**Hand-over note: visit to a regional electricity utility**

The utility is replacing worn-out units in small fenced outdoor substations that feed villages and workshops. It needs a three-phase, oil-immersed distribution transformer, 300 a year.

- **Rating:** 400 kVA, 10 kV in, 400 V and neutral out, 50 Hz, Dyn11. Impedance 4% within a tenth, because some will run in parallel with older units.
- **Voltage setting:** plus or minus 5% in steps of 2.5%, set by one person with the supply off and the tank closed.
- **Losses:** at most 410 W idle and 4,520 W loaded, fixed by the utility's loss class.
- **Tests to IEC 60076:** 28 kV AC and 75 kV impulse on the HV side, average winding rise at most 65 K, and a short circuit at the LV terminals for 2 s. The site's HV fuses clear such a fault within 0.1 s.
- **HV terminals in air:** at least 125 mm clearance and 300 mm creepage.
- **Site:** outdoors, -20 to 40 °C, no auxiliary supply. Staff come once a year to read oil level and temperature and to draw a sample. They will not top up or replace anything. Pressure from an internal fault must vent by itself.
- **Repair:** the utility's workshop must be able to reach the windings without cutting.
- **Connections:** four M16 anchors on 660 x 660 mm. HV cables arrive at the rear with M12 lugs, LV cables at the front with M20 lugs. The neutral has an M12 lug and carries up to 250 A. Earth is M12.
- **Room as delivered:** 1,550 long, 1,050 wide, 1,550 mm high. The lorry's crane takes 1,800 kg, oil included.

We are a tank-welding and coil-winding shop. Our brake folds heavy plate over a 40 mm die, and our board-cutting press stops at 100 t.

# The design

**What the ratings fix**

At 400 kVA the LV lines carry 577 A and the HV lines 23.1 A. In delta each HV winding carries 13.3 A. With 4% impedance, a short circuit at the LV terminals drives 577 / 0.04 = 14.4 kA. The heat to shed is 410 + 4,520 = 4,930 W, with no fan.

**A core that meets 410 W**

The LV winding has 28 turns, so each turn makes 231 / 28 = 8.25 V. A stepped limb of 234 cm² net then runs at 1.59 T.

A round limb of that area is about 184 mm across. Each coil grows 44 mm wider and the yokes 44 mm taller, which adds about a tenth to the steel and takes the idle loss to some 445 W. I use an oblong limb instead, 140 wide and 206 deep. Its price is flat coil sides, which need wedges between limb and tube so that the foil can't buckle inward.

The sheets are 0.23 mm grain-oriented steel, mitred, with joints that lap by 10 mm from book to book. About 234 cm² x 2.89 m x 7.65 = 517 kg at 0.65 W/kg gives 336 W. A fifth more for the joints makes about 405 W.

**Copper coils, foil inside**

Aluminium needs about 1.6 times the section for the same loss. The coils would grow some 50 mm wider and the yokes with them, which adds nearly 30 W of idle loss. That breaks the limit, so the windings are copper.

The LV winding is foil, 425 x 0.6 mm, at 577 / 255 = 2.3 A/mm². Several parallel strips would need transposing by hand, and foil does not.

The HV winding is 2.65 mm enamelled wire at 2.4 A/mm², in nine layers: five under an oil duct and four over it. It has 1,272 turns, and the middle setting uses 1,212. Steps of 30 turns give 2.5%. Four 4 mm ducts in each coil carry the oil. Foil and HV winding lie 10 mm apart, with a 2 mm barrier between them.

**Oil that swells in a tank nobody visits**

A conservator breathes through a drying agent that somebody must change, so the tank is sealed. Between -20 and 90 °C its 343 litres swell by 8%, or 27 litres, and something must give.

Plain walls of the fins' height offer 2.1 m², where about 16 m² is needed at 310 W/m². Bolted radiators would cool, but they are too stiff to take the swell. Corrugated walls do both jobs. Fifty hollow fins, 200 deep and 700 high, give 50 x 2 x 0.2 x 0.7 = 14 m², and the wall between them nearly 2 m² more.

The sheet is 1.6 mm. A thicker one would be strained more by the same swell. I estimate that the tank takes 0.47 litres a kPa. Sealed at 50 °C, it then runs from -36 to +21 kPa.

A spring valve vents fault pressure. Its 14.3 N on a land of 26.5 mm mean diameter opens at 26 kPa. It sits on the oil gauge and has no transport lock, since one left on would let a fault burst the tank. A thermometer pocket and, for the oil sample, a needle valve low in the tank's front serve the yearly visit. A drain valve empties the tank.

**Core and coils that leave with the cover**

If the core stood loose in the tank, every lead would be joined through hand holes. Here core and coils hang from the cover on four M16 rods, so all joints are made in the open and one lift brings everything out. Each cover lug bears 5,100 N. The hanger nuts adjust by 5 mm either way, so that the core presses four rubber buffers on the floor while only the cover lands on steel.

The cover has 30 M12 bolts. A spacer at each bolt stops the 8 mm gasket at 6 mm, a squeeze of 25%. The four LV-side holes are joined by a slit filled with stainless bar, so that the cover's magnetic steel closes no ring round a single LV phase.

**Changing turns from outside**

The yoke's top and the cover are 142 mm apart. A rotary switch with three stacked decks would leave under 50 mm a phase, before any insulating gaps. I lay the phases side by side along one bar. A knob turns a pinion of 18 mm pitch radius, and each 60° step moves a rack by 18.85 mm, exactly one contact pitch. A sprung ring in each phase bridges two neighbouring pins. An index pin holds the setting, and a screwed cap covers the knob.

**Terminals**

The HV bushings are porcelain with three sheds, 300 mm apart. Each is held by three claws. The LV stems are M20 copper, the neutral's too: an M12 stem would suit its cable, but would see 14,400 / 84 = 171 A/mm² in a short circuit and last about 0.6 s. A copper flag on the neutral's stem holds an M12 bolt for the cable's lug. Foil-pack flexibles between stems and bars take up the hanger setting and the cover's movement.

**Making 300 a year**

- **Tank:** S235. The walls are folded from coil, and pan, cover and floor ribs are laser-cut. The cover's drip edges have 24 mm of flat beyond the bend, more than half the 40 mm die's opening, so they bear on it.
- **Claws:** 2,700 a year. Their U is too narrow for the brake, so a progressive die folds both cheeks at once.
- **Board and rubber:** mostly cut with steel-rule dies. The 6 mm end rings need the 100 t press. Over their 5 m of cut edge it gives 33 N/mm²; if a trial needs more, the slots get a second stroke.
- **Bought:** fasteners, disc springs, O-rings, dowels, cable lugs, crepe tubes and the needle valve.

**Order of assembly**

1. Weld, leak-test and paint tank and cover.
2. Lay the lower yoke and limbs, clamp them, and lower the wound coils over them.
3. Lace the top yoke. Dry the assembly, press the coils with the tie rods, then tighten the cross rods and fit the bridges.
4. Fit the delta, hang everything from the cover, which already carries its bushings and tap changer, and connect the leads.
5. Lower it into the tank, bolt down, fill under vacuum and seal at 50 °C.

The fins can't bear a vacuum inside alone, so filling takes place in a vacuum chamber.

**Check against the brief**

- **Size:** met. 1,399 x 939 x 1,355 mm.
- **Mass:** met by estimate, 1,500 to 1,600 kg filled. To be weighed.
- **Anchors, lugs and earth:** met. Holes on 660 x 660 mm, HV studs M12, LV M20, earth M12. The neutral's flag, 40 x 6 mm, carries its 250 A at 250 / 240 = 1.0 A/mm².
- **Ratio and Dyn11:** met for the ratio. 10,000 x 28 / 1,212 x 1.732 = 400 V, with the HV windings in delta and the LV windings in star. Hour 11 also takes foil and HV wire wound in opposite senses, which the model doesn't show and the winding sheets must fix.
- **Voltage steps:** met. Five positions, 30 / 1,212 = 2.5% apart, set by hand outside the tank.
- **Impedance:** calculated at 4.2%. To be tested.
- **Idle loss:** about 405 W. To be tested, as the margin hangs on the steel's 0.65 W/kg.
- **Load loss:** 2.35 kW in the HV and 1.65 kW in the LV windings, plus a tenth for stray loss, makes 4.4 kW. To be tested.
- **Winding rise:** about 57 K for HV and 64 K for the foil. The foil has 1 K in hand, so a heat run must decide.
- **Voltage tests:** to be tested.
- **HV air gaps:** met. 276 mm between phases and over 170 mm to earth on the bare terminals, with about 350 mm creepage.
- **Short circuit for 2 s:** met for the heating, by calculation. The phase bars and the neutral's flag see 14,400 / 240 = 60 A/mm², as does the HV wire, and the four M20 stems 14,400 / 245 = 59 A/mm². In 2 s that takes copper from 105 to about 155 °C, and 250 °C is allowed. The winding forces are still to be tested.
- **Yearly visit:** met for level and temperature, which staff read with their own thermometer in the pocket. Met for the sample, which they draw through the needle valve with a gas-tight syringe. An open drain would give oil only above about 35 °C: the pressure falls by 57 / 110 = 0.5 kPa for each K below 50 °C, and the oil's head there is only about 8 kPa, so a colder tank would suck air in. The syringe pulls against the 36 - 8 = 28 kPa of suction at -20 °C, which is 17 N on a 28 mm plunger. The valve must be shut before the syringe comes off. Each litre drawn lowers the pressure by 2.1 kPa for good, so the total has to be limited. Missed for safety, as bare terminals are within the staff's reach.
- **Venting:** the valve opens at 26 kPa by calculation. To be tested. Whether its 491 mm² seat passes a fault's gas fast enough has to be worked out. With no transport lock, whether the spring alone holds on the road has to be tested too.
- **Repair:** met. Lower the oil, unbolt the cover and lift.
- **Weather:** not shown. The paint on the 1.6 mm fins has to be specified and tested.

The fins are the weak spot. At 30 kPa I expect their folds to pass the 235 MPa yield at the surface, so they must be inspected after the valve has blown. The upper fin ends also yield slightly when the oil swings by more than about 75 K. It can swing by 110 K, so this stays open: the fins must be made deeper, for which the room leaves 55 mm a side, and their ends' stress and fatigue worked out before release. The terminals are bare and rely on the site's fence, but the yearly visit brings staff within reach. Earthed hoods must cover them, 125 mm clear of all live HV metal, cable lugs included; that makes the unit about 1,410 mm high, and their fit beside the tap cap has to be worked out.

**Live metal within reach**

The model that follows has no hoods yet, and they hold up its release.

design.py (build123d, millimetres) builds the pieces and their assembly, and ends with product, the parts list, where each made piece names the folder of its shop programs. Its other words: bodies: what moves as one, the first standing still; joins: how the copies of a body hold; joints: a tree, each at 0 in the pose drawn; after: joints that move first; holds_by: the pair that keeps a setting, or hand, or load; stops: copies that meet at the end of a range; couples: gears, screws, belts and cables; followers: pushed along until they touch; springs: their two ends; order: each copy with the way it comes from, and how far; show: about six seconds of the product at work; comes_out: pulls right out; yearly: how many are made in a year; spec: the ratings, loads, sizes and flows of such a product; harnesses: wires and cables with their ends, holds and runs, cut to length; fills: oil, gas, sand, potting or vacuum in a vessel, not drawn. Part 1 of 5:

FILE: design.py
"""Sealed oil-immersed distribution transformer, 400 kVA, 10 / 0.4 kV, Dyn11, ONAN."""

from math import acos, atan2, copysign, cos, degrees, hypot, pi, radians, sin, sqrt, tan

from build123d import *


# ---- Ratings
RATED_VA = 400000
HV_VOLTS = 10000
LV_VOLTS = 400
HERTZ = 50
HV_AMPS = round(RATED_VA / sqrt(3) / HV_VOLTS, 1)
LV_AMPS = round(RATED_VA / sqrt(3) / LV_VOLTS)
DELTA_AMPS = round(HV_AMPS / sqrt(3), 1)
STAR_VOLTS = round(LV_VOLTS / sqrt(3))
RELIEF_BAR = 0.3  # the tank's rating; the valve opens a little under it
PHASES = "CBA"  # along x; phase a is next to the neutral, and the finish of A joins the start of B, which gives Dyn11

# ---- Fasteners: across flats, bolt head, nut, washer bore, washer outside, washer thickness
METRIC = {6: (10, 4, 5.2, 6.4, 12, 1.6), 8: (13, 5.3, 6.8, 8.4, 16, 1.6), 10: (16, 6.4, 8.4, 10.5, 20, 2), 12: (18, 7.5, 10.8, 13, 24, 2.5),
          16: (24, 10, 14.8, 17, 30, 3), 20: (30, 12.5, 18, 21, 37, 3)}
NUT_H = {d: row[2] for d, row in METRIC.items()}
WASHER_T = {d: row[5] for d, row in METRIC.items()}
CLEAR = {4: 4.5, 5: 5.5, 8: 9, 10: 11, 12: 13.5, 16: 17.5, 20: 21}
COARSE = {4: 0.7, 5: 0.8, 6: 1, 8: 1.25, 10: 1.5, 12: 1.75, 16: 2, 20: 2.5}
FINE = 1.5  # the fittings' pitch
RELIEF = 2  # a relief's width in pitches; a thread with one is (diameter, pitch, shoulder, free end)
CONICAL_WASHER = (29, 13, 3)  # DIN 6796 M12, pressed flat
DISC_SPRING = {6: (12.5, 6.2, 1), 12: (23, 12.2, 1.5), 20: (40, 20.4, 2.25)}  # DIN 2093, flat at 1.6, 4 and 8.5 kN, which soft copper pins and stems bear
WAVE_WASHER = (10, 5.3, 0.5)  # DIN 137 M5, pressed flat
PAN_HEAD = {4: (8, 3.1), 5: (9.5, 3.7)}
BOLTS = {"Cover bolt": (12, 45), "Earth bolt": (12, 20), "Foot bolt": (12, 20), "Bridge bolt": (12, 40), "Link bolt": (12, 35),
         "Star bolt": (12, 30), "Strap bolt": (8, 20), "Steady bolt": (8, 50)}  # thread, length
PAN_SCREWS = {"Support screw": (5, 12), "Rack screw": (4, 20)}
STUD_COLLAR = 3  # the weld round a drawn-arc stud
SEAL_SET = 0.8  # flat seals are drawn at their free thickness and sit in this share of it
FOAM_SET = 0.7

# ---- Tank
TANK_L = 980  # over pan and rim; the walls lap on these faces
TANK_W = 520

# Base channels
BASE_L = 720
BASE_H = 80
BASE_W = 50
BASE_T = 6
BASE_X = 297
ANCHOR_GAUGE = 660
ANCHOR_D = 18
TOW_D = 14

# Floor pan
PAN_T = 5  # bears the relief pressure and the oil's head
PAN_H = 130  # pan and rim lap the fins' ends, and are welded to the walls outside and, between the fins, inside
PAN_R = 5
FLOOR_Z = BASE_H + PAN_T

# Ribs on the floor, whose knees hold the pan's lip against the fins' end loads
FLOOR_RIBS = 7
END_RIBS = 4
FLOOR_RIB_PITCH = 120
FLOOR_RIB_T = 6
FLOOR_RIB_H = 14
FLOOR_KNEE = 85
END_KNEE = 45
KNEE_H = 120
KNEE_TOP = 12
KNEE_R = 30
KNEE_SNIPE = 15
FLOOR_RIB_XS, END_RIB_YS = ([FLOOR_RIB_PITCH * (i - (ribs - 1) / 2) for i in range(ribs)] for ribs in (FLOOR_RIBS, END_RIBS))

# Corrugated walls. The tank is sealed with its oil at 50 C and takes 0.47 litres a kPa, so 8% of swell, from -20 to 90 C, runs from -36 to +21 kPa.
# With the oil's head that bends the fins' folds by 210 MPa at most, and by 220 when the relief valve opens; a thicker sheet would be strained more by the same swell
WALL_T = 1.6
WALL_H = 730
WALL_Z = 190
WALL_RIM = 15
FIN_GAP = 6
FIN_DEPTH = 200
FIN_PITCH = 53
LONG_FINS = 17
END_FINS = 8
FIN_W = FIN_GAP + 2 * WALL_T
FIN_ROD_D = 8
FIN_ROD_OVER = 9
FIN_ROD_IN = 3  # from the fins' ends

# Rim and cover gasket
RIM_H = 90  # angle 90 x 65 x 10, whose leg takes the fins' upper end loads
RIM_W = 65
RIM_T = 10
RIM_TOP = 993
STOP_BAR = 6  # keeps the gasket from being drawn in under vacuum
COVER_SPACER = (30, 13, STOP_BAR)  # DIN 7349 M12: each bolt clamps on steel, with the gasket squeezed by a quarter
GASKET_T = 8
GASKET_W = 12
GASKET_OUT = 4

# Lifting hooks
HOOK_T = 10
HOOK_Z = 924
HOOK_THROAT = 24
HOOK_R = 36
HOOK_OUT = 18
HOOK_LAP = 70
HOOK_NOSE = 32

# Rating plate
PLATE_L = 166
PLATE_H = 122
PLATE_Z = 714
BRACKET_T = 2
PLATE_T = 1
PLATE_MARGIN = 2
PLATE_CORNER = 3
RIVET_D = 3
RIVET_HOLE = 3.2
RIVET_SPAN = (152, 108)

# Pins that locate the core
FLOOR_PIN_D = 20
FLOOR_PIN_H = 32
FLOOR_PIN_TAPER = 12
FLOOR_PIN_Y = 185
BUFFER_D = 50
BUFFER_T = 8
BUFFER_GAP = 6  # core and coils squeeze a rubber ring on each pin to this, so that the cover alone lands on steel

# Earth terminal
EARTH_D = 30
EARTH_L = 20
EARTH_THREAD = 12
EARTH_Z = 130

# Drain valve
DRAIN_X = 425
DRAIN_Z = 125
DRAIN_HOLE = 30
DRAIN_THREAD = 42
DRAIN_NOSE = 38
DRAIN_L = 52
DRAIN_BORE = 15
DRAIN_SEAT = 14

# The drain's outlet and plug
DRAIN_ROOM = 26
DRAIN_ROOM_END = 34
DRAIN_OUTLET = 12
DRAIN_OUTLET_AT = 25
PLUG_THREAD = 24
PLUG_TIP = 20
PLUG_PEG = 8
PLUG_PEG_Z = 12
PLUG_COLLAR = 30  # lands on the body's nose once the seal is squeezed by a fifth, and takes the rest of the spanner's force
PLUG_FLATS = 17
PLUG_END = 66
PLUG_SEAL_T = 3
PLUG_TRAVEL = 12

# Drain cap
DRAIN_CAP_D = 48
DRAIN_CAP_FROM = 6
DRAIN_CAP_THREAD_END = 18
DRAIN_CAP_END = 72
DRAIN_CAP_BORE = 39
DRAIN_CAP_ROOM = 68
DRAIN_MALE = (DRAIN_THREAD, FINE, DRAIN_CAP_FROM, DRAIN_CAP_THREAD_END)
DRAIN_FEMALE = (DRAIN_THREAD, FINE, DRAIN_CAP_THREAD_END + RELIEF * FINE, DRAIN_CAP_FROM)
PLUG_FACE = DRAIN_SEAT + PLUG_SEAL_T * SEAL_SET
PLUG_THREAD_FROM = DRAIN_ROOM_END - RELIEF * FINE  # the plug's thread overruns the inner end of the body's
PLUG_MALE = (PLUG_THREAD, FINE, DRAIN_L, PLUG_THREAD_FROM)
PLUG_HEAD_Z = DRAIN_L + 6

# Needle valve for the oil sample, at the other end of the drain's wall
SAMPLE_X = -DRAIN_X
SAMPLE_BOSS = (30, 16)  # diameter, length
SAMPLE_THREAD = 14
SAMPLE_SEAL = (20, SAMPLE_THREAD, 2)  # outside, bore, thickness
SAMPLE_SHOULDER = SAMPLE_BOSS[1] + SAMPLE_SEAL[2] * SEAL_SET
SAMPLE_MALE = (SAMPLE_THREAD, FINE, SAMPLE_SHOULDER, 2)

# ---- Cover
COVER_T = 6
COVER_L = 1096  # the flat between the drip edges
COVER_W = 636
COVER_UNDER = RIM_TOP + STOP_BAR
TOP = COVER_UNDER + COVER_T

# Drip edges
SKIRT_ANGLE = 65
SKIRT_R = 8
SKIRT_L = 24

# Cover bolts
BOLT_OUT = 35
LONG_BOLTS = 11
END_BOLTS = 6
BOLT_XS = [(TANK_L + 2 * BOLT_OUT) * (i / (LONG_BOLTS - 1) - 0.5) for i in range(LONG_BOLTS)]
BOLT_YS = [(TANK_W + 2 * BOLT_OUT) * (i / (END_BOLTS - 1) - 0.5) for i in range(END_BOLTS)]
COVER_BOLTS = [(x, y) for y in (BOLT_YS[0], BOLT_YS[-1]) for x in BOLT_XS] + [(x, y) for x in (BOLT_XS[0], BOLT_XS[-1]) for y in BOLT_YS[1:-1]]

# Lifting lugs
LUG_X = 420
LUG_W = 68
LUG_H = 72
LUG_T = 10
LUG_HOLE = 32
LUG_HOLE_Z = 43
LUG_CORNER = 6

# Thermometer pocket
POCKET_AT = (450, -182)
POCKET_D = 20
POCKET_BORE = 12
POCKET_DEPTH = 100
POCKET_FLOOR = -90
POCKET_BOSS_D = 50
POCKET_BOSS_H = 12
POCKET_FLANGE_D = 39
POCKET_HEX_Z = 16
POCKET_FLATS = 32
POCKET_BODY_H = 26
POCKET_TOP = 38
POCKET_BOSS_THREAD = 27
POCKET_HOLE = 28
POCKET_GASKET_T = 2
POCKET_THREAD_END = -2
POCKET_SHOULDER = POCKET_BOSS_H + POCKET_GASKET_T * SEAL_SET
POCKET_FOOT_MALE = (POCKET_BOSS_THREAD, FINE, POCKET_SHOULDER, POCKET_THREAD_END)
POCKET_CAP_D = 27
POCKET_CAP_TOP = 45
POCKET_CAP_ROOM = 42
POCKET_THREAD = 20
POCKET_MALE = (POCKET_THREAD, FINE, POCKET_BODY_H, POCKET_TOP)
POCKET_FEMALE = (POCKET_THREAD, FINE, POCKET_CAP_ROOM, POCKET_BODY_H)
CLAW_STUD_HOLE = 10.2  # the studs stand in the cover and are welded tight from below

# ---- Bushings; heights count from the cover's top, profiles are (radius, height, rounding)

# HV bushings
HV_PITCH = 300
HV_Y = 177
HV_HOLE = 74  # tank hole of a 12 kV, 250 A bushing
HV_XS = [-HV_PITCH, 0, HV_PITCH]
HV_CORE_R = 36
HV_SHED_R = 65
HV_SHED_Z = 78
HV_SHED_PITCH = 47
HV_SHEDS = 3
SHED_DROOP = 5  # a shed's heights count from its drip edge
SHED_RIM = 11
SHED_ROOT = 19
TOP_SHED_ROOT = 27
HV_FLANGE_R = 53
HV_FLANGE_TOP = 24
HV_ROOT_R = 4
HV_TAIL_R = 35
HV_TIP_R = 27
HV_TAIL = 70
HV_NECK_R = 23
HV_BORE_R = 15
HV_GASKET_T = 5
HV_TOP = 204
HV_CAP_R = 31
HV_CAP_TOP = 226
HV_COLLAR_Z = 170
HV_STEM = (12, -112, 278)  # thread, lower end, upper end

CLAW_CIRCLE = 123
CLAW_ANGLES = (-90, 30, 150)
CLAW_STUD_L = 60
CLAW_T = 3
CLAW_W = 18
CLAW_H = 38
CLAW_L = 38
CLAW_BACK = 17
CLAW_HEEL = 11
CLAW_TOE = 14
CLAW_EAR = (12.5, 4)  # length, height: the ears stand inside the washer, so that the claw can't slip outward
CLAW_PAD = (10, 20, 1.5)  # soft metal between toes and glaze; 8 N m on the nuts squeezes the gasket with 5 kN
CLAW_PAD_R = 45

# LV and neutral bushings
LV_PITCH = 155
LV_Y = -172
LV_HOLE = 45  # tank hole of a 1 kV, 630 A bushing
*LV_XS, NEUTRAL_X = [LV_PITCH * (i - 1.5) for i in range(4)]
FLUX_BREAK_W = 6  # a slit joins the four holes and is welded shut with stainless bar, so that no steel ring closes round a phase
LV_GASKET_T = 6  # 16 N m on a stem's lowest nut squeezes it by a fifth, with 4 kN
LV_SPIGOT = 20
CUSHION_T = 2
INNER_H = 30
LV_FOOT = LV_GASKET_T * SEAL_SET
LV_TOP = 68
LV_CAP_R = 26
LV_CAP_TOP = 98
LV_INNER_D = 70
LV_CUSHION_BORE = 44  # centres it on the porcelain's spigot
LV_STEM = (20, -94, 176)  # thread, lower end, upper end
LV_OUTSIDE = [(44, LV_FOOT, 4), (44, 18, 7), (23, 39, 4), (44, 45, 4), (44, 53, 5), (24, 64, 3), (24, LV_TOP)]
NEUTRAL_BOLT = (12, 35)  # thread, length; it clamps the neutral cable's lug on a flag
FLAG_REACH = 45  # from the neutral's stem to that bolt
HEAVY_WASHER = (44, 21, 8)  # DIN 7349 M20

# Seals and collars
HV_GASKET_D = 90
LV_GASKET_D = 70
STEM_SEAL_T = 8
STEM_SEAL = {12: (26, 10), 20: (32, 17)}  # outside and bore, drawn free; the ring is stretched over its stem, and still grips it when it is squeezed
CAP_RECESS_W = 10
CAP_GAP = 2  # a hard ring fills it once the stem's seal is squeezed by a fifth, and takes the rest of the nut's force past that seal to the cover's gasket
THREAD_IN_CAP = 5  # a stem is plain from here down through its seal
COLLAR_H = 12
COLLAR_KEY = 5  # two flats on the collar key the stem to the porcelain
BRAZE_GAP = 0.1
COLLAR = {12: (26, 18), 20: (42, 30)}  # outside, across the flats
INNER_END = -COVER_T - CUSHION_T - INNER_H
TAB_TOP = TOP + INNER_END + COLLAR_KEY - COLLAR_H

# Lugs of the line leads
HV_LUG_Z = -85  # the line lead's lug lies under this height
HV_LUG_T = 2
HV_LUG_W = 20
HV_LUG_REACH = 30
HV_LUG_DROP = 22
HV_LUG_BARREL = (7, 4.7)  # outside, bore
LINE_LEAD_Y = HV_Y + HV_LUG_REACH

# ---- Core and frame
LIMB_PITCH = 300
WINDOW_H = 470
LIMB_XS = [-LIMB_PITCH, 0, LIMB_PITCH]
PACKETS = [(140, 100), (130, 128), (115, 154), (95, 176), (70, 192), (40, 206)]  # sheet width, stack over both packets
CORE_W = PACKETS[0][0]
CORE_STACK = PACKETS[-1][1]
YOKE_SPAN = WINDOW_H + CORE_W
CORE_LAP = 10  # at each mitre, from one book of sheets to the next
MIDDLE_BOOKS = 8  # the books are thicker than the few sheets that are laid at a time
BOOK_FACES = sorted({*(PACKETS[0][1] * (i / MIDDLE_BOOKS - 0.5) for i in range(MIDDLE_BOOKS)), *(s * stack / 2 for _, stack in PACKETS for s in (-1, 1))})

# Bands that squeeze the yokes on both sides of the centre limb
BAND_X = 88
BAND_W = 20
BAND_T = 1

# Feet
FOOT_L = 420
FOOT_W = 80
FOOT_T = 12
FOOT_THREAD = 12
FOOT_HOLE = 26
FOOT_SINK = 32
FOOT_Z = FLOOR_Z + BUFFER_GAP
FOOT_TOP = FOOT_Z + FOOT_T
FOOT_PAD_T = 4
PAD_T = 3
YOKE_PAD_L = 180
CORE_Z = FOOT_TOP + FOOT_PAD_T
MID_Z = CORE_Z + CORE_W + WINDOW_H / 2
CORE_TOP = 2 * MID_Z - CORE_Z

# Yoke clamps
LOWER_CLAMP_L = 880
UPPER_CLAMP_L = 910
CLAMP_H = 120
CLAMP_W = 50
CLAMP_T = 5
GUSSET_T = 6
GUSSET_SNIPE = 8
GUSSET_XS = (122, 327)
HANGER_GUSSET_X = 444
CLAMP_Y = CORE_STACK / 2 + PAD_T
LOWER_CLAMP_Z = FOOT_TOP + CLAMP_H / 2
UPPER_CLAMP_Z = 2 * MID_Z - LOWER_CLAMP_Z
CLAMP_TOP = UPPER_CLAMP_Z + CLAMP_H / 2
CLAMP_GAP = UPPER_CLAMP_Z - LOWER_CLAMP_Z - CLAMP_H
PAD_WINDOW = (BAND_W + 4, 80)  # where a band passes a clamp's pad

# Cross rods, tie rods and yoke bridges. After drying, the tie rods draw the upper clamps down the yoke onto the coils, and conical washers keep them pressed;
# only then are the cross rods tightened and the bridges bolted on, over as many shims as the gap takes
PRESS_TRAVEL = 5
ROD_Y = 134
CROSS_X = 383
CROSS_L = 270
TIE_X = LIMB_PITCH / 2
TIE_L = 575
SLEEVE_D = 2 * (CROSS_X - LIMB_PITCH) - CORE_W
SLEEVE_BORE = 12.5
SLEEVE_PLAY = 0.6
TIE_SLEEVE_D = 20
YOKE_BRIDGE_X = 355
YOKE_BRIDGE_W = 50
YOKE_BRIDGE_T = 8
BRIDGE_PAD_T = 6
BRIDGE_SHIM = (44, 13.5, 2)  # side, hole, thickness
YOKE_BRIDGE_Z = CORE_TOP + BRIDGE_PAD_T

# Hangers, in line with the cover's lugs; their nuts set the cover to the depth measured in each tank, 5 up or down
HANGER_D = 16
HANGER_L = 180
HANGER_BOSS_D = 35
HANGER_BOSS_H = 30
HANGER_TOP = COVER_UNDER - 2 * COARSE[HANGER_D]
RIB_L = 2 * ROD_Y - HANGER_BOSS_D
RIB_H = 50
RIB_T = 10

# The core's earth strap
STRAP_X = -220
STRAP_Y = -40
STRAP_W = 20
STRAP_T = 0.5
STRAP_TUCK = 50
STRAP_OVER = 12

# Holes in the clamps' top and bottom flanges: x each way, screw
LOWER_CLAMP_HOLES = [(TIE_X, 12)], [(LIMB_PITCH, 12)]
UPPER_CLAMP_HOLES = [(LUG_X, HANGER_D), (YOKE_BRIDGE_X, 12), (STRAP_X, 8)], [(TIE_X, 12)]

# ---- Coils, with radii from the two centres of the oblong section
COIL_STRAIGHT = 68
LV_BULGE = 12  # the two risers thicken the foil winding in front, and all that is wound over it is so much longer
COIL_H = 450
TUBE_R = (73, 75)
LV_R = (79, 99)
BARRIER_R = (103, 105)
HV_INNER_R = (109, 125)
HV_R = (129, 142)
LV_H = 430
HV_H = 400
WRAP_R = (HV_R[1], 143)  # thin, since the outer layers' heat leaves through it
WEDGE_T = TUBE_R[0] - CORE_W / 2
WEDGE_W = 24
LV_TURNS = 28
LV_FOIL = (425, 0.6)  # the paper stands over both its edges
LV_PAPER = 0.1
HV_TURNS = 1272
HV_WIRE = 2.65
HV_TURN_PITCH = 2.75  # over the enamel
HV_LAYERS = 9
HV_INNER_LAYERS = 5
LAYER_TURNS = 142  # the last layer has 136, which leaves room for its break
LAYER_PAPER = 0.5  # resin-dotted, between layers that are up to 2.3 kV apart
TAP_TURNS = 30
BREAK_H = 12  # between the last layer's halves, which are up to 990 V apart, and 8 kV at the impulse test
BREAK_R = (HV_R[1] - HV_TURN_PITCH, HV_R[1])

# Cooling ducts: the strips lie so close that a taut turn drops 1.6 at most between two
STRIP_W = 6
STRIP_T = 4
STRIP_R = 1
STRIP_ANGLES = range(0, 181, 20)
DUCTS = [TUBE_R[1], LV_R[1], BARRIER_R[1], HV_INNER_R[1]]

# End insulation
RING_T = 6
LEAD_GAP = 44
OIL_SLOT_OVER = 2
OIL_SLOT_CORNER = 3
OIL_SLOTS = [(TUBE_R[0] - 2 * OIL_SLOT_CORNER, LV_R[0]),
             *[(inside - OIL_SLOT_OVER, outside + OIL_SLOT_OVER) for inside, outside in ((LV_R[1], HV_INNER_R[0]), (HV_INNER_R[1], HV_R[0]))]]
RING_WEB = 16
RING_WEB_ANGLES = (60, 120)  # the webs between the slots lie under the blocks and packings
BLOCK_W = 50
BLOCK_L = 60
BLOCK_X = 52
BLOCK_Y = 128
BLOCK_T = MID_Z - COIL_H / 2 - RING_T - LOWER_CLAMP_Z - CLAMP_H / 2
PACKING_X = 126  # from a limb's middle: packings back the rings in the windows, and battens outside the core
PACKING_W = 26
PACKING_T = (WINDOW_H - COIL_H) / 2 - RING_T
END_BATTEN_L = 2 * (CLAMP_Y + CLAMP_W)

# Insulation between the phases
BOARD_T = 4
BOARD_W = 238
BOARD_NOTCH = 180
PHASE_STRIP_W = 16
PHASE_STRIP_Y = 24
PHASE_STRIP_T = (LIMB_PITCH - BOARD_T) / 2 - WRAP_R[1]

# ---- Bars, leads and cleats
BAR_W = 40
BAR_T = 6
BAR_R = 8
LINK_CORNER = 8
RISER_FROM = MID_Z - LV_H / 2
STAR_RISER = (-112, MID_Z + 248, -177, MID_Z + 311)  # y in the coil, height of the step, y outside, top
PHASE_RISER = (-140, MID_Z + 236, -209, MID_Z + 396)  # 22 lie between the two, for 20 of foil and paper
STAR_Y = STAR_RISER[2] - BAR_T
STAR_Z = STAR_RISER[3] - BAR_W / 2
LINK_Y = PHASE_RISER[2] - BAR_T
LINK_Z = PHASE_RISER[3] - BAR_W / 2
LINK_SLOT = 20

# Flexibles: packs of foil, press-welded solid at both ends; the loose bow between takes up the hangers' setting and the cover's breathing
FLEX_FOIL = 0.1
FLEX_BOW = (-232, 915)  # y of the bow, and the height at which it turns back
NEUTRAL_BOW = (-219, 915)  # its slant leaves the stem's nuts room to come on

# Cleats
CLEAT_L = 680
CLEAT_H = 40
CLEAT_T = 12
CLEAT_Y = -PHASE_RISER[2]
CLEAT_Z = MID_Z + 331
CLEAT_STUD_L = 130
HV_CLEAT_T = 36

# HV leads: stranded copper in 2 of crepe paper
TAP_LEAD_D = 7.2
LINE_LEAD_D = 8.2
TAP_LEAD_XS = [-220, 80, 220]
TAP_LEAD_HOLE = 22
LINE_LEAD_HOLE = 8.5
LEAD_HOLE_SINK = 5  # on the diameter
TAP_OUT_ANGLE = 35  # from the coil's back
TAP_OUT_PITCH = TAP_TURNS * HV_TURN_PITCH
TAP_OUT_ZS = {k: (-1) ** (k + 1) * ((BREAK_H + HV_TURN_PITCH) / 2 + (k - 1) // 2 * TAP_OUT_PITCH) for k in range(1, 7)}  # odd taps lie above the break, even ones below
TAP_ASIDE = {1: -2, 2: 2}  # degrees, so that these two leads pass each other
TAP_WINDOW = (24, 12)  # in the wrap
TAP_BUNDLE_R = 174
TAP_BUNDLE_RISE = 62  # from the break to where its taps join the bundle
TAP_FAN = (150, 950)  # y, z
TAP_RUNS = (66, 79, 161, 84, 115, 160)  # cut lengths: an odd tap to the bundle, an even one, the lowest, from fork to fork, on to the cleat, and above it
LINE_RUNS = (79, 87)
TAP_TAILS = [(115, 120, 130, 140, 150, 165), (150, 140, 130, 120, 115, 115), (115, 115, 120, 130, 140, 150)]

# Start and finish of each HV winding: the wire's own ends, which leave sleeved through the collars and turn away from the coil
COIL_BACK = COIL_STRAIGHT / 2 + HV_R[1]
START_Y = COIL_STRAIGHT / 2 + HV_INNER_R[0] + HV_TURN_PITCH
FINISH_Y = COIL_BACK - HV_TURN_PITCH
LEAD_OUT_Z = (COIL_H + HV_H) / 4
DELTA_R = 6  # the bends of leads and rods

# Coil terminals: each conductor has a barrel of its own size, and the joint stands 30 from the turns
TERMINAL_D = 12
TERMINAL_L = 28
TERMINAL_EDGE = 1.5
TERMINAL_OUT = 24  # its delta rod, behind the coil
TERMINAL_RISE = 12  # its near end, from where the lead leaves the collar
ROD_BARREL = (4.2, 2)  # bore, y
WIRE_BARREL = (2.8, -2.8)
LINE_BARREL_D = 4.5  # as DIN 46235 has it for 10 mm2
HV_CLEAT_Y = COIL_BACK + TERMINAL_OUT  # the line leads rise straight from the terminals into the cleat
TERMINAL_Y = HV_CLEAT_Y - ROD_BARREL[1]
LEAD_SLEEVE_END = TERMINAL_Y + WIRE_BARREL[1] - DELTA_R
TAPE_T = 6
TAPE_LAP = 15

# Delta rods and their battens
DELTA_D = 4
DELTA_DROP = 25  # from a lead to the rod's first bend
DELTA_RISE = 2 * (LEAD_OUT_Z - DELTA_DROP)
DELTA_TAIL = DELTA_DROP + TERMINAL_RISE + TERMINAL_L / 2
DELTA_SLEEVE_D = 10
SHORT_DELTA = (LIMB_PITCH, TERMINAL_OUT)  # reach along x, distance behind the coils
LONG_DELTA = (-2 * LIMB_PITCH, 2 * TERMINAL_OUT)
BATTEN_X = 178
BATTEN_Y = COIL_BACK + (SHORT_DELTA[1] + LONG_DELTA[1]) / 2
BATTEN_L = 620
BATTEN_W = 30
BATTEN_T = 28
BATTEN_STUD_SPAN = 570
NOTCH_W = DELTA_SLEEVE_D + 0.2
NOTCH_DEPTH = (BATTEN_T + DELTA_SLEEVE_D + SHORT_DELTA[1] - LONG_DELTA[1]) / 2

# ---- Tap changer: the head's heights count from the cover's top
TAP_X = 150
TAP_Y = 25
TAP_HOLE = (43, 18.8)  # diameter, flat

# Cap
TAP_CAP_D = 78
TAP_CAP_TOP = 78
TAP_CAP_BORE = 69
TAP_CAP_ROOM = 73  # a knob left between taps holds the cap clear of its thread
TAP_CAP_GASKET_T = 3
TAP_CAP_BEAD = 84
TAP_CAP_BEAD_TOP = 10
TAP_CAP_FLARE_TOP = 18
TAP_CAP_EDGE = 7

# Gland, cap seat and nut
GLAND_THREAD = 42
GLAND_FLAT = 18.5  # from the axis; it keys the gland in the cover, and the cap's seat on the gland
GLAND_TOP = 36
GLAND_END = -33
GLAND_FLANGE_D = 64
GLAND_FLANGE_END = -15
GLAND_GASKET_T = 4
GLAND_STOP_D = 48  # the nut draws this shoulder up to the cover, with the gasket squeezed round it
GLAND_NUT_D = 54
GLAND_NUT_H = 12
GLAND_NUT_FLATS = 50
GLAND_NUT_FLAT_H = 7
CAP_SEAT_D = 72
CAP_SEAT_H = 10
CAP_SEAT_BORE = 36  # before it is milled out
CAP_SEAT_HOLE = (GLAND_THREAD + 0.4, GLAND_FLAT + 0.1)  # diameter, flat
KEYED_CORNER = 4
TICK_L = 6
TICK_W = 1.5
TICK_DEPTH = 0.5
GLAND_FLANGE_TOP = -COVER_T - GLAND_GASKET_T * SEAL_SET
TAP_CAP_RIM = TAP_CAP_GASKET_T * FOAM_SET
TAP_CAP_PITCH = 2
GLAND_SPIGOT_TOP = -4  # the plain spigot centres the gland in the cover and its gasket
GLAND_MALE = (GLAND_THREAD, FINE, GLAND_SPIGOT_TOP, GLAND_TOP)
TAP_CAP_FEMALE = (CAP_SEAT_D, TAP_CAP_PITCH, CAP_SEAT_H + 2 + RELIEF * TAP_CAP_PITCH, TAP_CAP_RIM)
TICK_R = (GLAND_NUT_D + TICK_L) / 2 + 1

# Shaft
SHAFT_D = 16
SHAFT_END_D = 12
SHAFT_COLLAR_D = 20
SHAFT_COLLAR_H = 4
SHAFT_TOP = 71
JOURNAL_PLAY = 0.08
HUB_PLAY = 0.05
O_RING = (12, 2.5)  # bore, cord
O_RING_ZS = (-5, 15)
O_GROOVE_W = 3.4

# Knob and index
KNOB_W = 24
KNOB_H = 36
KNOB_LIFT = 11
KNOB_PIN_Z = 66
KNOB_TIP = -32
KNOB_SHOULDER = -18
KNOB_HEEL = 30
KNOB_FLOOR = 6
KNOB_SHIM = (18, 12, 1)  # DIN 988: outside, bore, thickness
KNOB_SPRING_Z = GLAND_TOP + KNOB_FLOOR
KNOB_SHIM_Z = KNOB_PIN_Z - 3
KNOB_SPRING = {"wire": 0.9, "outer": 15, "active_coils": 4, "free_length": 30, "fitted_length": KNOB_SHIM_Z - KNOB_SPRING_Z}
PIN_D = 4
INDEX_R = 15.5
INDEX_GROOVE = 3
INDEX_L = 24
INDEX_OUT = 13
PIN_SEAT = PIN_D - 0.02
INDEX_HOLE = PIN_D + 0.1
INDEX_GROOVE_W = PIN_D + 0.2
KNOB_SLOT_W = PIN_D + 0.2
INDEX_HOLE_DEPTH = INDEX_OUT + 1
INDEX_SEAT_DEPTH = INDEX_L - INDEX_OUT + 1
KNOB_ROOM_D = KNOB_SHIM[0] + 0.5
KNOB_SLOT_Z = KNOB_PIN_Z - GLAND_TOP - KNOB_LIFT - PIN_D / 2
TAP_STEP = 60  # degrees from one position to the next
TAP_POSITIONS = 5
TAP_SWING = TAP_STEP * (TAP_POSITIONS - 1) / 2
FIRST_TAP = -90 - TAP_SWING

# Pinion
MODULE = 1.5
TEETH = 24
PRESSURE_ANGLE = 20
BACKLASH = 0.15
PINION_W = 12
PINION_HUB_D = 24
PINION_HUB_H = 10
PITCH_R = MODULE * TEETH / 2
SHAFT_NECK = GLAND_END - 0.2  # end play
PINION_Z = TOP + SHAFT_NECK - PINION_HUB_H - PINION_W
PINION_PIN_Z = PINION_Z + PINION_W + PINION_HUB_H / 2

# Fixed contacts and their bar
CONTACT_PITCH = PITCH_R * radians(TAP_STEP)
CONTACT_D = 8
CONTACT_L = 76
CONTACT_FROM = -9
CONTACT_Z = 900
CONTACT_COLLAR = (10, 3)  # diameter, height
CONTACT_THREAD = 6
CONTACT_TIGHT = 0.06
CONTACT_NUT_H = 18  # DIN 6334 M6; it holds the lug clear of the carriers
TAP_LUG_T = 1  # a tap lead's ring lug lies between the pin's two nuts
GROUP_XS = [-130, 30, 270]
CONTACT_XS = [x + CONTACT_PITCH * (i - TAP_POSITIONS / 2) for x in GROUP_XS for i in range(TAP_POSITIONS + 1)]
TAP_BAR_W = 24
TAP_BAR_H = 30
TAP_BAR_OVER = 70
STEADY_X = -230
STEADY_D = 25
STEADY_THREAD = 8
STEADY_STUD_L = 20
STEADY_TAP_DEPTH = 23
STEADY_DRILL_DEPTH = 27
STEADY_SINK = 15
STEADY_H = COVER_UNDER - CONTACT_Z - TAP_BAR_H / 2
TAP_BAR_FROM = STEADY_X - 2 * STEADY_THREAD
TAP_BAR_TO = GROUP_XS[-1] + TAP_BAR_OVER
CONTACT_SEAT = TAP_Y - TAP_BAR_W / 2 - CONTACT_FROM
CONTACT_SEAT_END = CONTACT_SEAT + TAP_BAR_W - RELIEF * COARSE[CONTACT_THREAD]
TAP_LUG_Y = TAP_Y + TAP_BAR_W / 2 + WASHER_T[CONTACT_THREAD] + CONTACT_NUT_H
CONTACT_MALE = (CONTACT_THREAD, COARSE[CONTACT_THREAD], CONTACT_SEAT_END, CONTACT_L)

# Contact rings, carriers and rack
BRIDGE_D = 30
BRIDGE_BORE = 12
BRIDGE_W = 10
BRIDGE_Y = -2
BRIDGE_Z = CONTACT_Z + sqrt((BRIDGE_D + CONTACT_D) ** 2 - CONTACT_PITCH**2) / 2
AXLE_D = 5
AXLE_L = 18
AXLE_SEAT = AXLE_D - 0.02
AXLE_Z = BRIDGE_Z - (BRIDGE_BORE - AXLE_D) / 2
PLUNGER_D = 20
PLUNGER_H = 36
PLUNGER_BORE = 12
PLUNGER_AXLE = 5  # heights from the fork's tips
PLUNGER_FORK = 25
PLUNGER_FLOOR = 27.5
PLUNGER_SLOT = BRIDGE_W + 0.2
PLUNGER_Z = AXLE_Z - PLUNGER_AXLE
CARRIER_L = 62
CARRIER_WALL = 6
CARRIER_TOP = 951
CARRIER_PLAY = 0.2
CARRIER_SLOT = 14
CARRIER_SCREWS = 52
CARRIER_TIPS = CONTACT_FROM - 4 - TAP_Y
CARRIER_BACK = TAP_BAR_W / 2 + CARRIER_WALL
CARRIER_UNDER = TAP_BAR_H / 2 + CARRIER_WALL
RING_POCKET = (42, 10.6, 5.2)  # length, width, corner; the ring doesn't reach its ends
RACK_TAP_DEPTH = 12
RACK_DRILL_DEPTH = 14
CONTACT_SPRING_Z = PLUNGER_Z + PLUNGER_FLOOR
CONTACT_SPRING = {"wire": 1.2, "outer": 11, "active_coils": 5, "free_length": 21.5, "fitted_length": CARRIER_TOP - CONTACT_SPRING_Z}
RACK_T = 10
RACK_BACK = -14
RACK_GAPS = 23
RACK_SCREW_Y = -4

# Support
SUPPORT_D = 54
SUPPORT_FLOOR = 945
SUPPORT_SCREW_Z = -24
SUPPORT_SCREW_ANGLES = (0, 90, 180)
SUPPORT_PIN_D = 6
SUPPORT_PIN_L = 46
SUPPORT_PIN_X = 10
SUPPORT_SEAT = SUPPORT_D / 2 - 1
SUPPORT_SEAT_H = 16
SUPPORT_FRONT = MODULE + 2 - PITCH_R
SUPPORT_SLOT = TAP_BAR_W + 0.1
SUPPORT_TOP = TOP + GLAND_FLANGE_END - CONTACT_Z
SUPPORT_PIN_HOLE = SUPPORT_PIN_D + 0.1
SUPPORT_TAP_DEPTH = 8.5
SUPPORT_DRILL_DEPTH = 10

# ---- Oil gauge and relief valve; heights count from the cover's top
GAUGE_AT = (-450, -182)
GAUGE_HOLE = 42
GAUGE_THREAD = 48

# Boss and lock ring
GAUGE_BOSS_D = 80
GAUGE_BOSS_H = 14
GAUGE_GASKET_T = 3
LOCK_RING_D = 78
LOCK_RING_H = 18
LOCK_RING_THREAD_H = 8
SPANNER_D = 7
SPANNER_ANGLES = (-40, 80, 200)
LOCK_RING_Z = GAUGE_BOSS_H + GAUGE_GASKET_T * SEAL_SET

# Tube and head
GAUGE_D = 52
GAUGE_BORE = 36
GAUGE_SHOULDER = 27
GAUGE_O_RING = (48, 2.5)  # bore, cord; it shuts the way along the lock ring's thread
GAUGE_O_RING_Z = 30.5
GAUGE_LAND_TOP = 36
GAUGE_TOP = 278
WINDOW_W = 33
WINDOW_HIGH = 32
WINDOW_R = 4
WINDOW_Z = 234
HEAD_D = 55
HEAD_FROM = 260
HEAD_TOP = 320
GAUGE_FOOT_MALE = (GAUGE_THREAD, FINE, GAUGE_SHOULDER, 0)
GAUGE_TOP_MALE = (GAUGE_THREAD, FINE, HEAD_FROM, GAUGE_TOP)
HEAD_FEMALE = (GAUGE_THREAD, FINE, GAUGE_TOP, HEAD_FROM)

# Sight glass, float and guide; the way past float, guide and indicator is as wide as the valve's seat
GLASS_D = 40
GLASS_BORE = 34
GLASS_SEAT_D = 42
GLASS_SEAL_T = 3
GUIDE_D = GLASS_SEAT_D - 0.4
GUIDE_Z = 183
GUIDE_T = 3
GUIDE_SLOTS = 3
GUIDE_SLOT_W = 10
GUIDE_SLOT_ANGLE = 48
GUIDE_CIRCLE = 23
GLASS_SEAT_Z = GUIDE_Z - GLASS_SEAL_T * SEAL_SET
GLASS_Z = GUIDE_Z + GUIDE_T + GLASS_SEAL_T * SEAL_SET
GLASS_H = GAUGE_TOP - GLASS_SEAL_T * SEAL_SET - GLASS_Z
FLOAT_D = 25
FLOAT_H = 130
FLOAT_RISE = 20
FLOAT_FALL = 36
FLOAT_STEM_D = 4
FLOAT_SOCKET = 30
INDICATOR_D = 28
INDICATOR_H = 30
INDICATOR_FLOOR = 8
INDICATOR_BORE = 25
INDICATOR_HOLES = 4
INDICATOR_HOLE_D = 8
INDICATOR_CIRCLE = 16
FLOAT_SOCKET_D = FLOAT_STEM_D + 0.1
FLOAT_CONE_H = 10
FLOAT_TOP_D = 12
FLOAT_TRAVEL = FLOAT_FALL + FLOAT_RISE
FLOAT_TOP = GUIDE_Z - FLOAT_TRAVEL  # drawn as before the oil is in, with the indicator on the guide
INDICATOR_Z = GUIDE_Z + GUIDE_T

# Valve housing
VALVE_D = 44
VALVE_TOP = 348
VENT_D = 14
VENT_Z = 329

# 14.3 N on a land of 25 to 28 opens at 26 kPa. The seat passes 491 mm2, the ring round the disc 518 and the vents 616
VALVE_THREAD = 42
VALVE_BORE = 38
VALVE_ROOF = 6  # guides the post
SEAT_D = 25
SEAT_Z = 310
SEAT_FROM = 302
WEEP_D = 2.5  # drains the rain that the vents let in, so that no ice holds the disc
WEEP_DEPTH = 12
WEEP_Z = SEAT_Z + 1.5
VALVE_SEAL_T = 2  # the spring presses it, by less than is drawn
VALVE_MALE = (VALVE_THREAD, 1, HEAD_TOP, SEAT_Z + 1)
VALVE_FEMALE = (VALVE_THREAD, 1, SEAT_Z, HEAD_TOP)
DISC_D = 28
DISC_T = 3
POST_D = 6
POST_SHOULDER_D = 12
POST_TOP = 350
VALVE_LIFT = 14
DISC_Z = SEAT_Z + VALVE_SEAL_T * SEAL_SET
VALVE_SPRING = {"wire": 1.1, "outer": 16, "active_coils": 6, "free_length": 49, "fitted_length": VALVE_TOP - VALVE_ROOF - DISC_Z - DISC_T}

# ======== Sketches and features that several pieces share

def outline(points, plane=Plane.XY):
    """A closed outline; a third number rounds that corner."""
    with BuildSketch(plane) as sketch:
        with BuildLine():
            Polyline([p[:2] for p in points], close=True)
        make_face()
        for u, v, radius in [p for p in points if len(p) == 3]:
            fillet(sketch.vertices().sort_by_distance((u, v, 0))[0], radius)
    return sketch.sketch


def bent_section(middle, thickness, radius, plane=Plane.YZ):
    """The section of a strip that is bent along a middle line, with one inside radius."""
    points = [Vector(*p) for p in middle]
    ways = [(b - a).normalized() for a, b in zip(points, points[1:])]
    sides = {1: [], -1: []}
    for point, before, after in zip(points, ways[:1] + ways, ways + ways[-1:]):
        mitre = Vector(0, 0, 1).cross(before + after) * (thickness / 2 / (1 + before.dot(after)))
        turn = before.cross(after).Z
        for side, corners in sides.items():
            corner = point + mitre * side
            rounding = [radius if turn * side > 0 else radius + thickness] if abs(turn) > 1e-6 else []
            corners.append((corner.X, corner.Y, *rounding))
    return outline(sides[-1] + sides[1][::-1], plane)


def turned(outside, inside=(), edge=0, chamfers=()):
    """A round piece from steps (diameter, from, to); edge chamfers the outer rim at both ends, and chamfers (diameter, height, size) other rims."""
    with BuildPart() as piece:
        for steps, mode in ((outside, Mode.ADD), (inside, Mode.SUBTRACT)):
            for d, start, end in steps:
                with BuildSketch(Plane.XY.offset(start)):
                    Circle(d / 2)
                extrude(amount=end - start, mode=mode)
            if edge and mode == Mode.ADD:
                rims = piece.edges().filter_by(GeomType.CIRCLE).sort_by(Axis.Z)
                chamfer([rims[0], rims[-1]], edge)
        for d, height, size in chamfers:
            chamfer(piece.edges().filter_by(GeomType.CIRCLE).sort_by_distance((d / 2, 0, height))[0], size)
    return piece.part


def run_out(d, pitch, shoulder, end):
    """Where a thread ends and its relief begins."""
    return shoulder + copysign(RELIEF * pitch, end - shoulder)


def male(d, pitch, shoulder, end):
    start = run_out(d, pitch, shoulder, end)
    return [(d - 1.5 * pitch, shoulder, start), (d, start, end)]


def female(d, pitch, shoulder, end):
    start = run_out(d, pitch, shoulder, end)
    return [(d + 0.5, shoulder, start), (d, start, end)]


def drilled(d, depth, angle=118):
    """The room that a drill leaves below z = 0."""
    return revolved([(0, 0), (0, -depth - d / 2 / tan(radians(angle / 2))), (d / 2, -depth), (d / 2, 0)])


def revolved(profile):
    with BuildPart() as piece:
        revolve(outline(profile, Plane.XZ), Axis.Z)
    return piece.part


def slab(length, width, height, corner=0):
    """A length of flat stock that stands on z = 0."""
    with BuildPart() as piece:
        with BuildSketch() as plan:
            Rectangle(length, width)
            if corner:
                fillet(plan.vertices(), corner)
        extrude(amount=height)
    return piece.part


def flat_ring(outside, bore, thickness):
    return turned([(outside, -thickness / 2, thickness / 2)], [(bore, -thickness / 2, thickness / 2)])


def keyed_hole(d, flat):
    """Round, with one flat toward +y."""
    with BuildSketch() as hole:
        Circle(d / 2)
        with Locations((0, flat)):
            Rectangle(d, d, align=(Align.CENTER, Align.MIN), mode=Mode.SUBTRACT)
        fillet(hole.vertices().group_by(Axis.Y)[-1], KEYED_CORNER)
    return hole.sketch


def spring(sizes):
    return turned([(sizes["outer"], 0, sizes["fitted_length"])], [(sizes["outer"] - 2 * sizes["wire"], 0, sizes["fitted_length"])])


# ======== Standard parts

def hexagon(flats, height):
    corner = flats / sqrt(3)
    bevel = (corner - flats / 2) * 0.8
    with BuildPart() as piece:
        with BuildSketch():
            RegularPolygon(corner, 6)
        extrude(amount=height)
        crown = [(0, 0), (flats / 2 - 0.1, 0), (corner + 0.1, bevel), (corner + 0.1, height - bevel), (flats / 2 - 0.1, height), (0, height)]
        revolve(outline(crown, Plane.XZ), Axis.Z, mode=Mode.INTERSECT)
    return piece.part

def make_bolt(d, length):
    with BuildPart() as piece:
        add(hexagon(*METRIC[d][:2]))
        with BuildSketch():
            Circle(d / 2)
        extrude(amount=-length)
        chamfer(piece.edges().sort_by(Axis.Z)[0], 0.6)
    return piece.part


def make_nut(d, height=None, locking=False):
    with BuildPart() as piece:
        add(hexagon(METRIC[d][0], height or NUT_H[d]))
        if locking:
            add(turned([(METRIC[d][0] - 2, NUT_H[d], NUT_H[d] + 0.3 * d)]))
        Hole(d / 2)
    return piece.part


def make_washer(d):
    bore, outside, thickness = METRIC[d][3:]
    return turned([(outside, 0, thickness)], [(bore, 0, thickness)])


def make_wave_washer():
    outside, bore, thickness = WAVE_WASHER
    return turned([(outside, 0, thickness)], [(bore, 0, thickness)])


def make_rod(d, length):
    return turned([(d, -length, 0)], edge=0.6)


def make_weld_stud(d, length):
    r, collar_r = d / 2, (d + STUD_COLLAR) / 2
    return revolved([(0, 0), (collar_r, 0), (collar_r, STUD_COLLAR / 2), (r, STUD_COLLAR), (r, length - 1), (r - 1, length), (0, length)])


def make_dowel(length, d=PIN_D):
    return turned([(d, 0, length)], edge=0.4)


def make_pan_screw(d, length):
    head_d, head_h = PAN_HEAD[d]
    with BuildPart() as piece:
        add(turned([(d, -length, 0), (head_d, 0, head_h)]))
        fillet(piece.edges().sort_by(Axis.Z)[-1], head_h / 2)
        with BuildSketch(Plane.XY.offset(head_h)):
            Rectangle(d, d / 5)
            Rectangle(d / 5, d)
        extrude(amount=-head_h / 2, mode=Mode.SUBTRACT)
    return piece.part


def make_rivet():
    grip, r, head_r, head_h = BRACKET_T + PLATE_T, RIVET_D / 2, 2.6, 1.8
    return revolved([(0, -grip - head_h), (head_r, -grip - head_h, 1.7), (head_r, -grip), (r, -grip), (r, 0), (head_r, 0), (head_r, head_h, 1.7), (0, head_h)])


def make_o_ring(bore, cord):
    with BuildPart() as piece:
        Torus((bore + cord) / 2, cord / 2)
    return piece.part


# ======== Tank

def channel(length, height, width, wall):
    """A channel along x with its back on y = 0 and its flanges toward +y."""
    with BuildPart() as piece:
        with BuildSketch(Plane.YZ):
            Rectangle(width, height, align=(Align.MIN, Align.CENTER))
            with Locations((wall, 0)):
                Rectangle(width, height - 2 * wall, align=(Align.MIN, Align.CENTER), mode=Mode.SUBTRACT)
        extrude(amount=length / 2, both=True)
    return piece.part


def make_base_channel():
    with BuildPart() as piece:
        add(channel(BASE_L, BASE_H, BASE_W, BASE_T))
        with BuildSketch():  # M16 anchors on the standard gauge of 660 x 660
            with Locations((0, ANCHOR_GAUGE / 2 - BASE_X)), GridLocations(ANCHOR_GAUGE, 0, 2, 1):
                Circle(ANCHOR_D / 2)
        extrude(amount=-BASE_H, mode=Mode.SUBTRACT)
        with BuildSketch(Plane.XZ):  # towing holes
            with GridLocations(ANCHOR_GAUGE, 0, 2, 1):
                Circle(TOW_D / 2)
        extrude(amount=-BASE_T, mode=Mode.SUBTRACT)
    return piece.part


def make_floor_pan():
    y, z = (TANK_W - PAN_T) / 2, PAN_T / 2
    with BuildPart() as piece:
        extrude(bent_section([(-y, PAN_H), (-y, z), (y, z), (y, PAN_H)], PAN_T, PAN_R), TANK_L / 2, both=True)
        with BuildSketch(Plane.XZ):
            with Locations((DRAIN_X, DRAIN_Z - BASE_H)):
                Circle(DRAIN_HOLE / 2)
            with Locations((SAMPLE_X, DRAIN_Z - BASE_H)):
                Circle(SAMPLE_THREAD / 2)
        extrude(amount=TANK_W, mode=Mode.SUBTRACT)
    return piece.part


def make_pan_end():
    y = TANK_W / 2 - PAN_T
    with BuildPart() as piece:
        extrude(outline([(-y, PAN_T, PAN_R), (y, PAN_T, PAN_R), (y, PAN_H), (-y, PAN_H)]), PAN_T, dir=(0, 0, 1))
    return piece.part


def knee(wall, foot):
    """A rib's corners where it rises at the pan's side; the snipe clears the seam or bend, and lets the oil run through."""
    return [(wall - KNEE_SNIPE, 0), (wall, KNEE_SNIPE), (wall, KNEE_H), (wall - KNEE_TOP, KNEE_H), (wall - foot, FLOOR_RIB_H, KNEE_R)]


def make_floor_rib():
    half = knee(TANK_W / 2 - PAN_T, FLOOR_KNEE)
    with BuildPart() as piece:
        extrude(outline(half + [(-u, *rest) for u, *rest in half[::-1]]), FLOOR_RIB_T / 2, both=True)
    return piece.part


def make_end_rib():
    """Runs from the last floor rib to the pan's end."""
    length = TANK_L / 2 - PAN_T - FLOOR_RIB_XS[-1] - FLOOR_RIB_T / 2
    with BuildPart() as piece:
        extrude(outline([(-length, 0), *knee(0, END_KNEE), (-length, FLOOR_RIB_H)]), FLOOR_RIB_T / 2, both=True)
    return piece.part


def fin_margin(length, fins):
    return (length - (fins - 1) * FIN_PITCH - FIN_W) / 2


def corrugated_wall(length, fins):
    """One folded sheet: hollow fins toward +y, welded shut at both ends and open to the oil."""
    fin_h = WALL_H - 2 * WALL_RIM
    with BuildPart() as piece:
        Box(length, WALL_T, WALL_H, align=Align.MIN)
        for width, height, depth, mode in ((FIN_W, fin_h, FIN_DEPTH + WALL_T, Mode.ADD), (FIN_GAP, fin_h - 2 * WALL_T, FIN_DEPTH, Mode.SUBTRACT)):
            with BuildSketch(Plane.XZ):
                with Locations((length / 2, WALL_H / 2)), GridLocations(FIN_PITCH, 0, fins, 1):
                    Rectangle(width, height)
            extrude(amount=-depth, mode=mode)
    return piece.part


def make_long_wall():
    return corrugated_wall(TANK_L + 2 * WALL_T, LONG_FINS)


def make_end_wall():
    return corrugated_wall(TANK_W, END_FINS)


def fin_rod(fins):
    half = (fins - 1) * FIN_PITCH / 2 + FIN_ROD_OVER
    return turned([(FIN_ROD_D, -half, half)])


def make_long_fin_rod():
    return fin_rod(LONG_FINS)


def make_end_fin_rod():
    return fin_rod(END_FINS)


def rim_angle(side, holes):
    """An angle along x, mitred at both ends: its leg's outer face on y = 0, its flange on top and toward +y."""
    inner, outer = side / 2 - RIM_T, side / 2 + RIM_W - RIM_T
    with BuildPart() as piece:
        extrude(outline([(-RIM_T, 0), (-RIM_T, -RIM_H), (0, -RIM_H), (0, -RIM_T), (RIM_W - RIM_T, -RIM_T), (RIM_W - RIM_T, 0)], Plane.YZ), outer, both=True)
        extrude(outline([(-inner, -RIM_T), (inner, -RIM_T), (outer, RIM_W - RIM_T), (-outer, RIM_W - RIM_T)]), RIM_H, both=True, mode=Mode.INTERSECT)
        with Locations([(x, BOLT_OUT) for x in holes]):
            Hole(CLEAR[12] / 2)
    return piece.part


def make_long_rim():
    return rim_angle(TANK_L, BOLT_XS)


def make_end_rim():
    return rim_angle(TANK_W, BOLT_YS)


def make_long_stop():
    return slab(TANK_L, STOP_BAR, STOP_BAR)


def make_end_stop():
    return slab(TANK_W - 2 * STOP_BAR, STOP_BAR, STOP_BAR)


def make_tank_hook():
    """Takes a sling from below; the origin is the middle of its throat."""
    nose_w = HOOK_R - HOOK_THROAT / 2
    with BuildPart() as piece:
        with BuildSketch():
            with BuildLine():
                Polyline((0, HOOK_R), (-HOOK_OUT - HOOK_LAP, HOOK_R), (-HOOK_OUT - HOOK_LAP, 0), (-HOOK_THROAT / 2, 0))
                CenterArc((0, 0), HOOK_THROAT / 2, 0, 180)
                Line((HOOK_THROAT / 2, 0), (HOOK_THROAT / 2, nose_w / 2 - HOOK_NOSE))
                CenterArc((HOOK_R - nose_w / 2, nose_w / 2 - HOOK_NOSE), nose_w / 2, 180, 180)
                Line((HOOK_R, nose_w / 2 - HOOK_NOSE), (HOOK_R, 0))
                CenterArc((0, 0), HOOK_R, 0, 90)
            make_face()
        extrude(amount=HOOK_T / 2, both=True)
    return piece.part


def riveted_plate(margin, thickness):
    with BuildPart() as piece:
        add(slab(PLATE_L - 2 * margin, PLATE_H - 2 * margin, thickness, PLATE_CORNER))
        with GridLocations(*RIVET_SPAN, 2, 2):
            Hole(RIVET_HOLE / 2)
    return piece.part


def make_plate_bracket():
    return riveted_plate(0, BRACKET_T)


def make_rating_plate():
    return riveted_plate(PLATE_MARGIN, PLATE_T)


def make_floor_pin():
    r = FLOOR_PIN_D / 2
    return revolved([(0, 0), (r, 0), (r, FLOOR_PIN_H - FLOOR_PIN_TAPER), (r - FLOOR_PIN_TAPER / 2, FLOOR_PIN_H), (0, FLOOR_PIN_H)])


def make_floor_buffer():
    return flat_ring(BUFFER_D, FLOOR_PIN_D, BUFFER_T)


def make_earth_boss():
    return turned([(EARTH_D, 0, EARTH_L)], [(EARTH_THREAD, 0, EARTH_L)], chamfers=[(EARTH_D, EARTH_L, 1)])


def make_drain_body():
    with BuildPart() as piece:
        add(turned([(DRAIN_HOLE - 0.4, -PAN_T, 0), (DRAIN_CAP_D, 0, DRAIN_CAP_FROM), *male(*DRAIN_MALE), (DRAIN_NOSE, DRAIN_CAP_THREAD_END, DRAIN_L)],
                   [(DRAIN_BORE, -PAN_T, DRAIN_SEAT), (DRAIN_ROOM, DRAIN_SEAT, DRAIN_ROOM_END), (PLUG_THREAD, DRAIN_ROOM_END, DRAIN_L)],
                   edge=1, chamfers=[(DRAIN_THREAD, DRAIN_CAP_THREAD_END, 1)]))
        with BuildSketch(Plane.XZ):
            with Locations((0, DRAIN_OUTLET_AT)):
                Circle(DRAIN_OUTLET / 2)
        extrude(amount=DRAIN_NOSE, mode=Mode.SUBTRACT)
    return piece.part
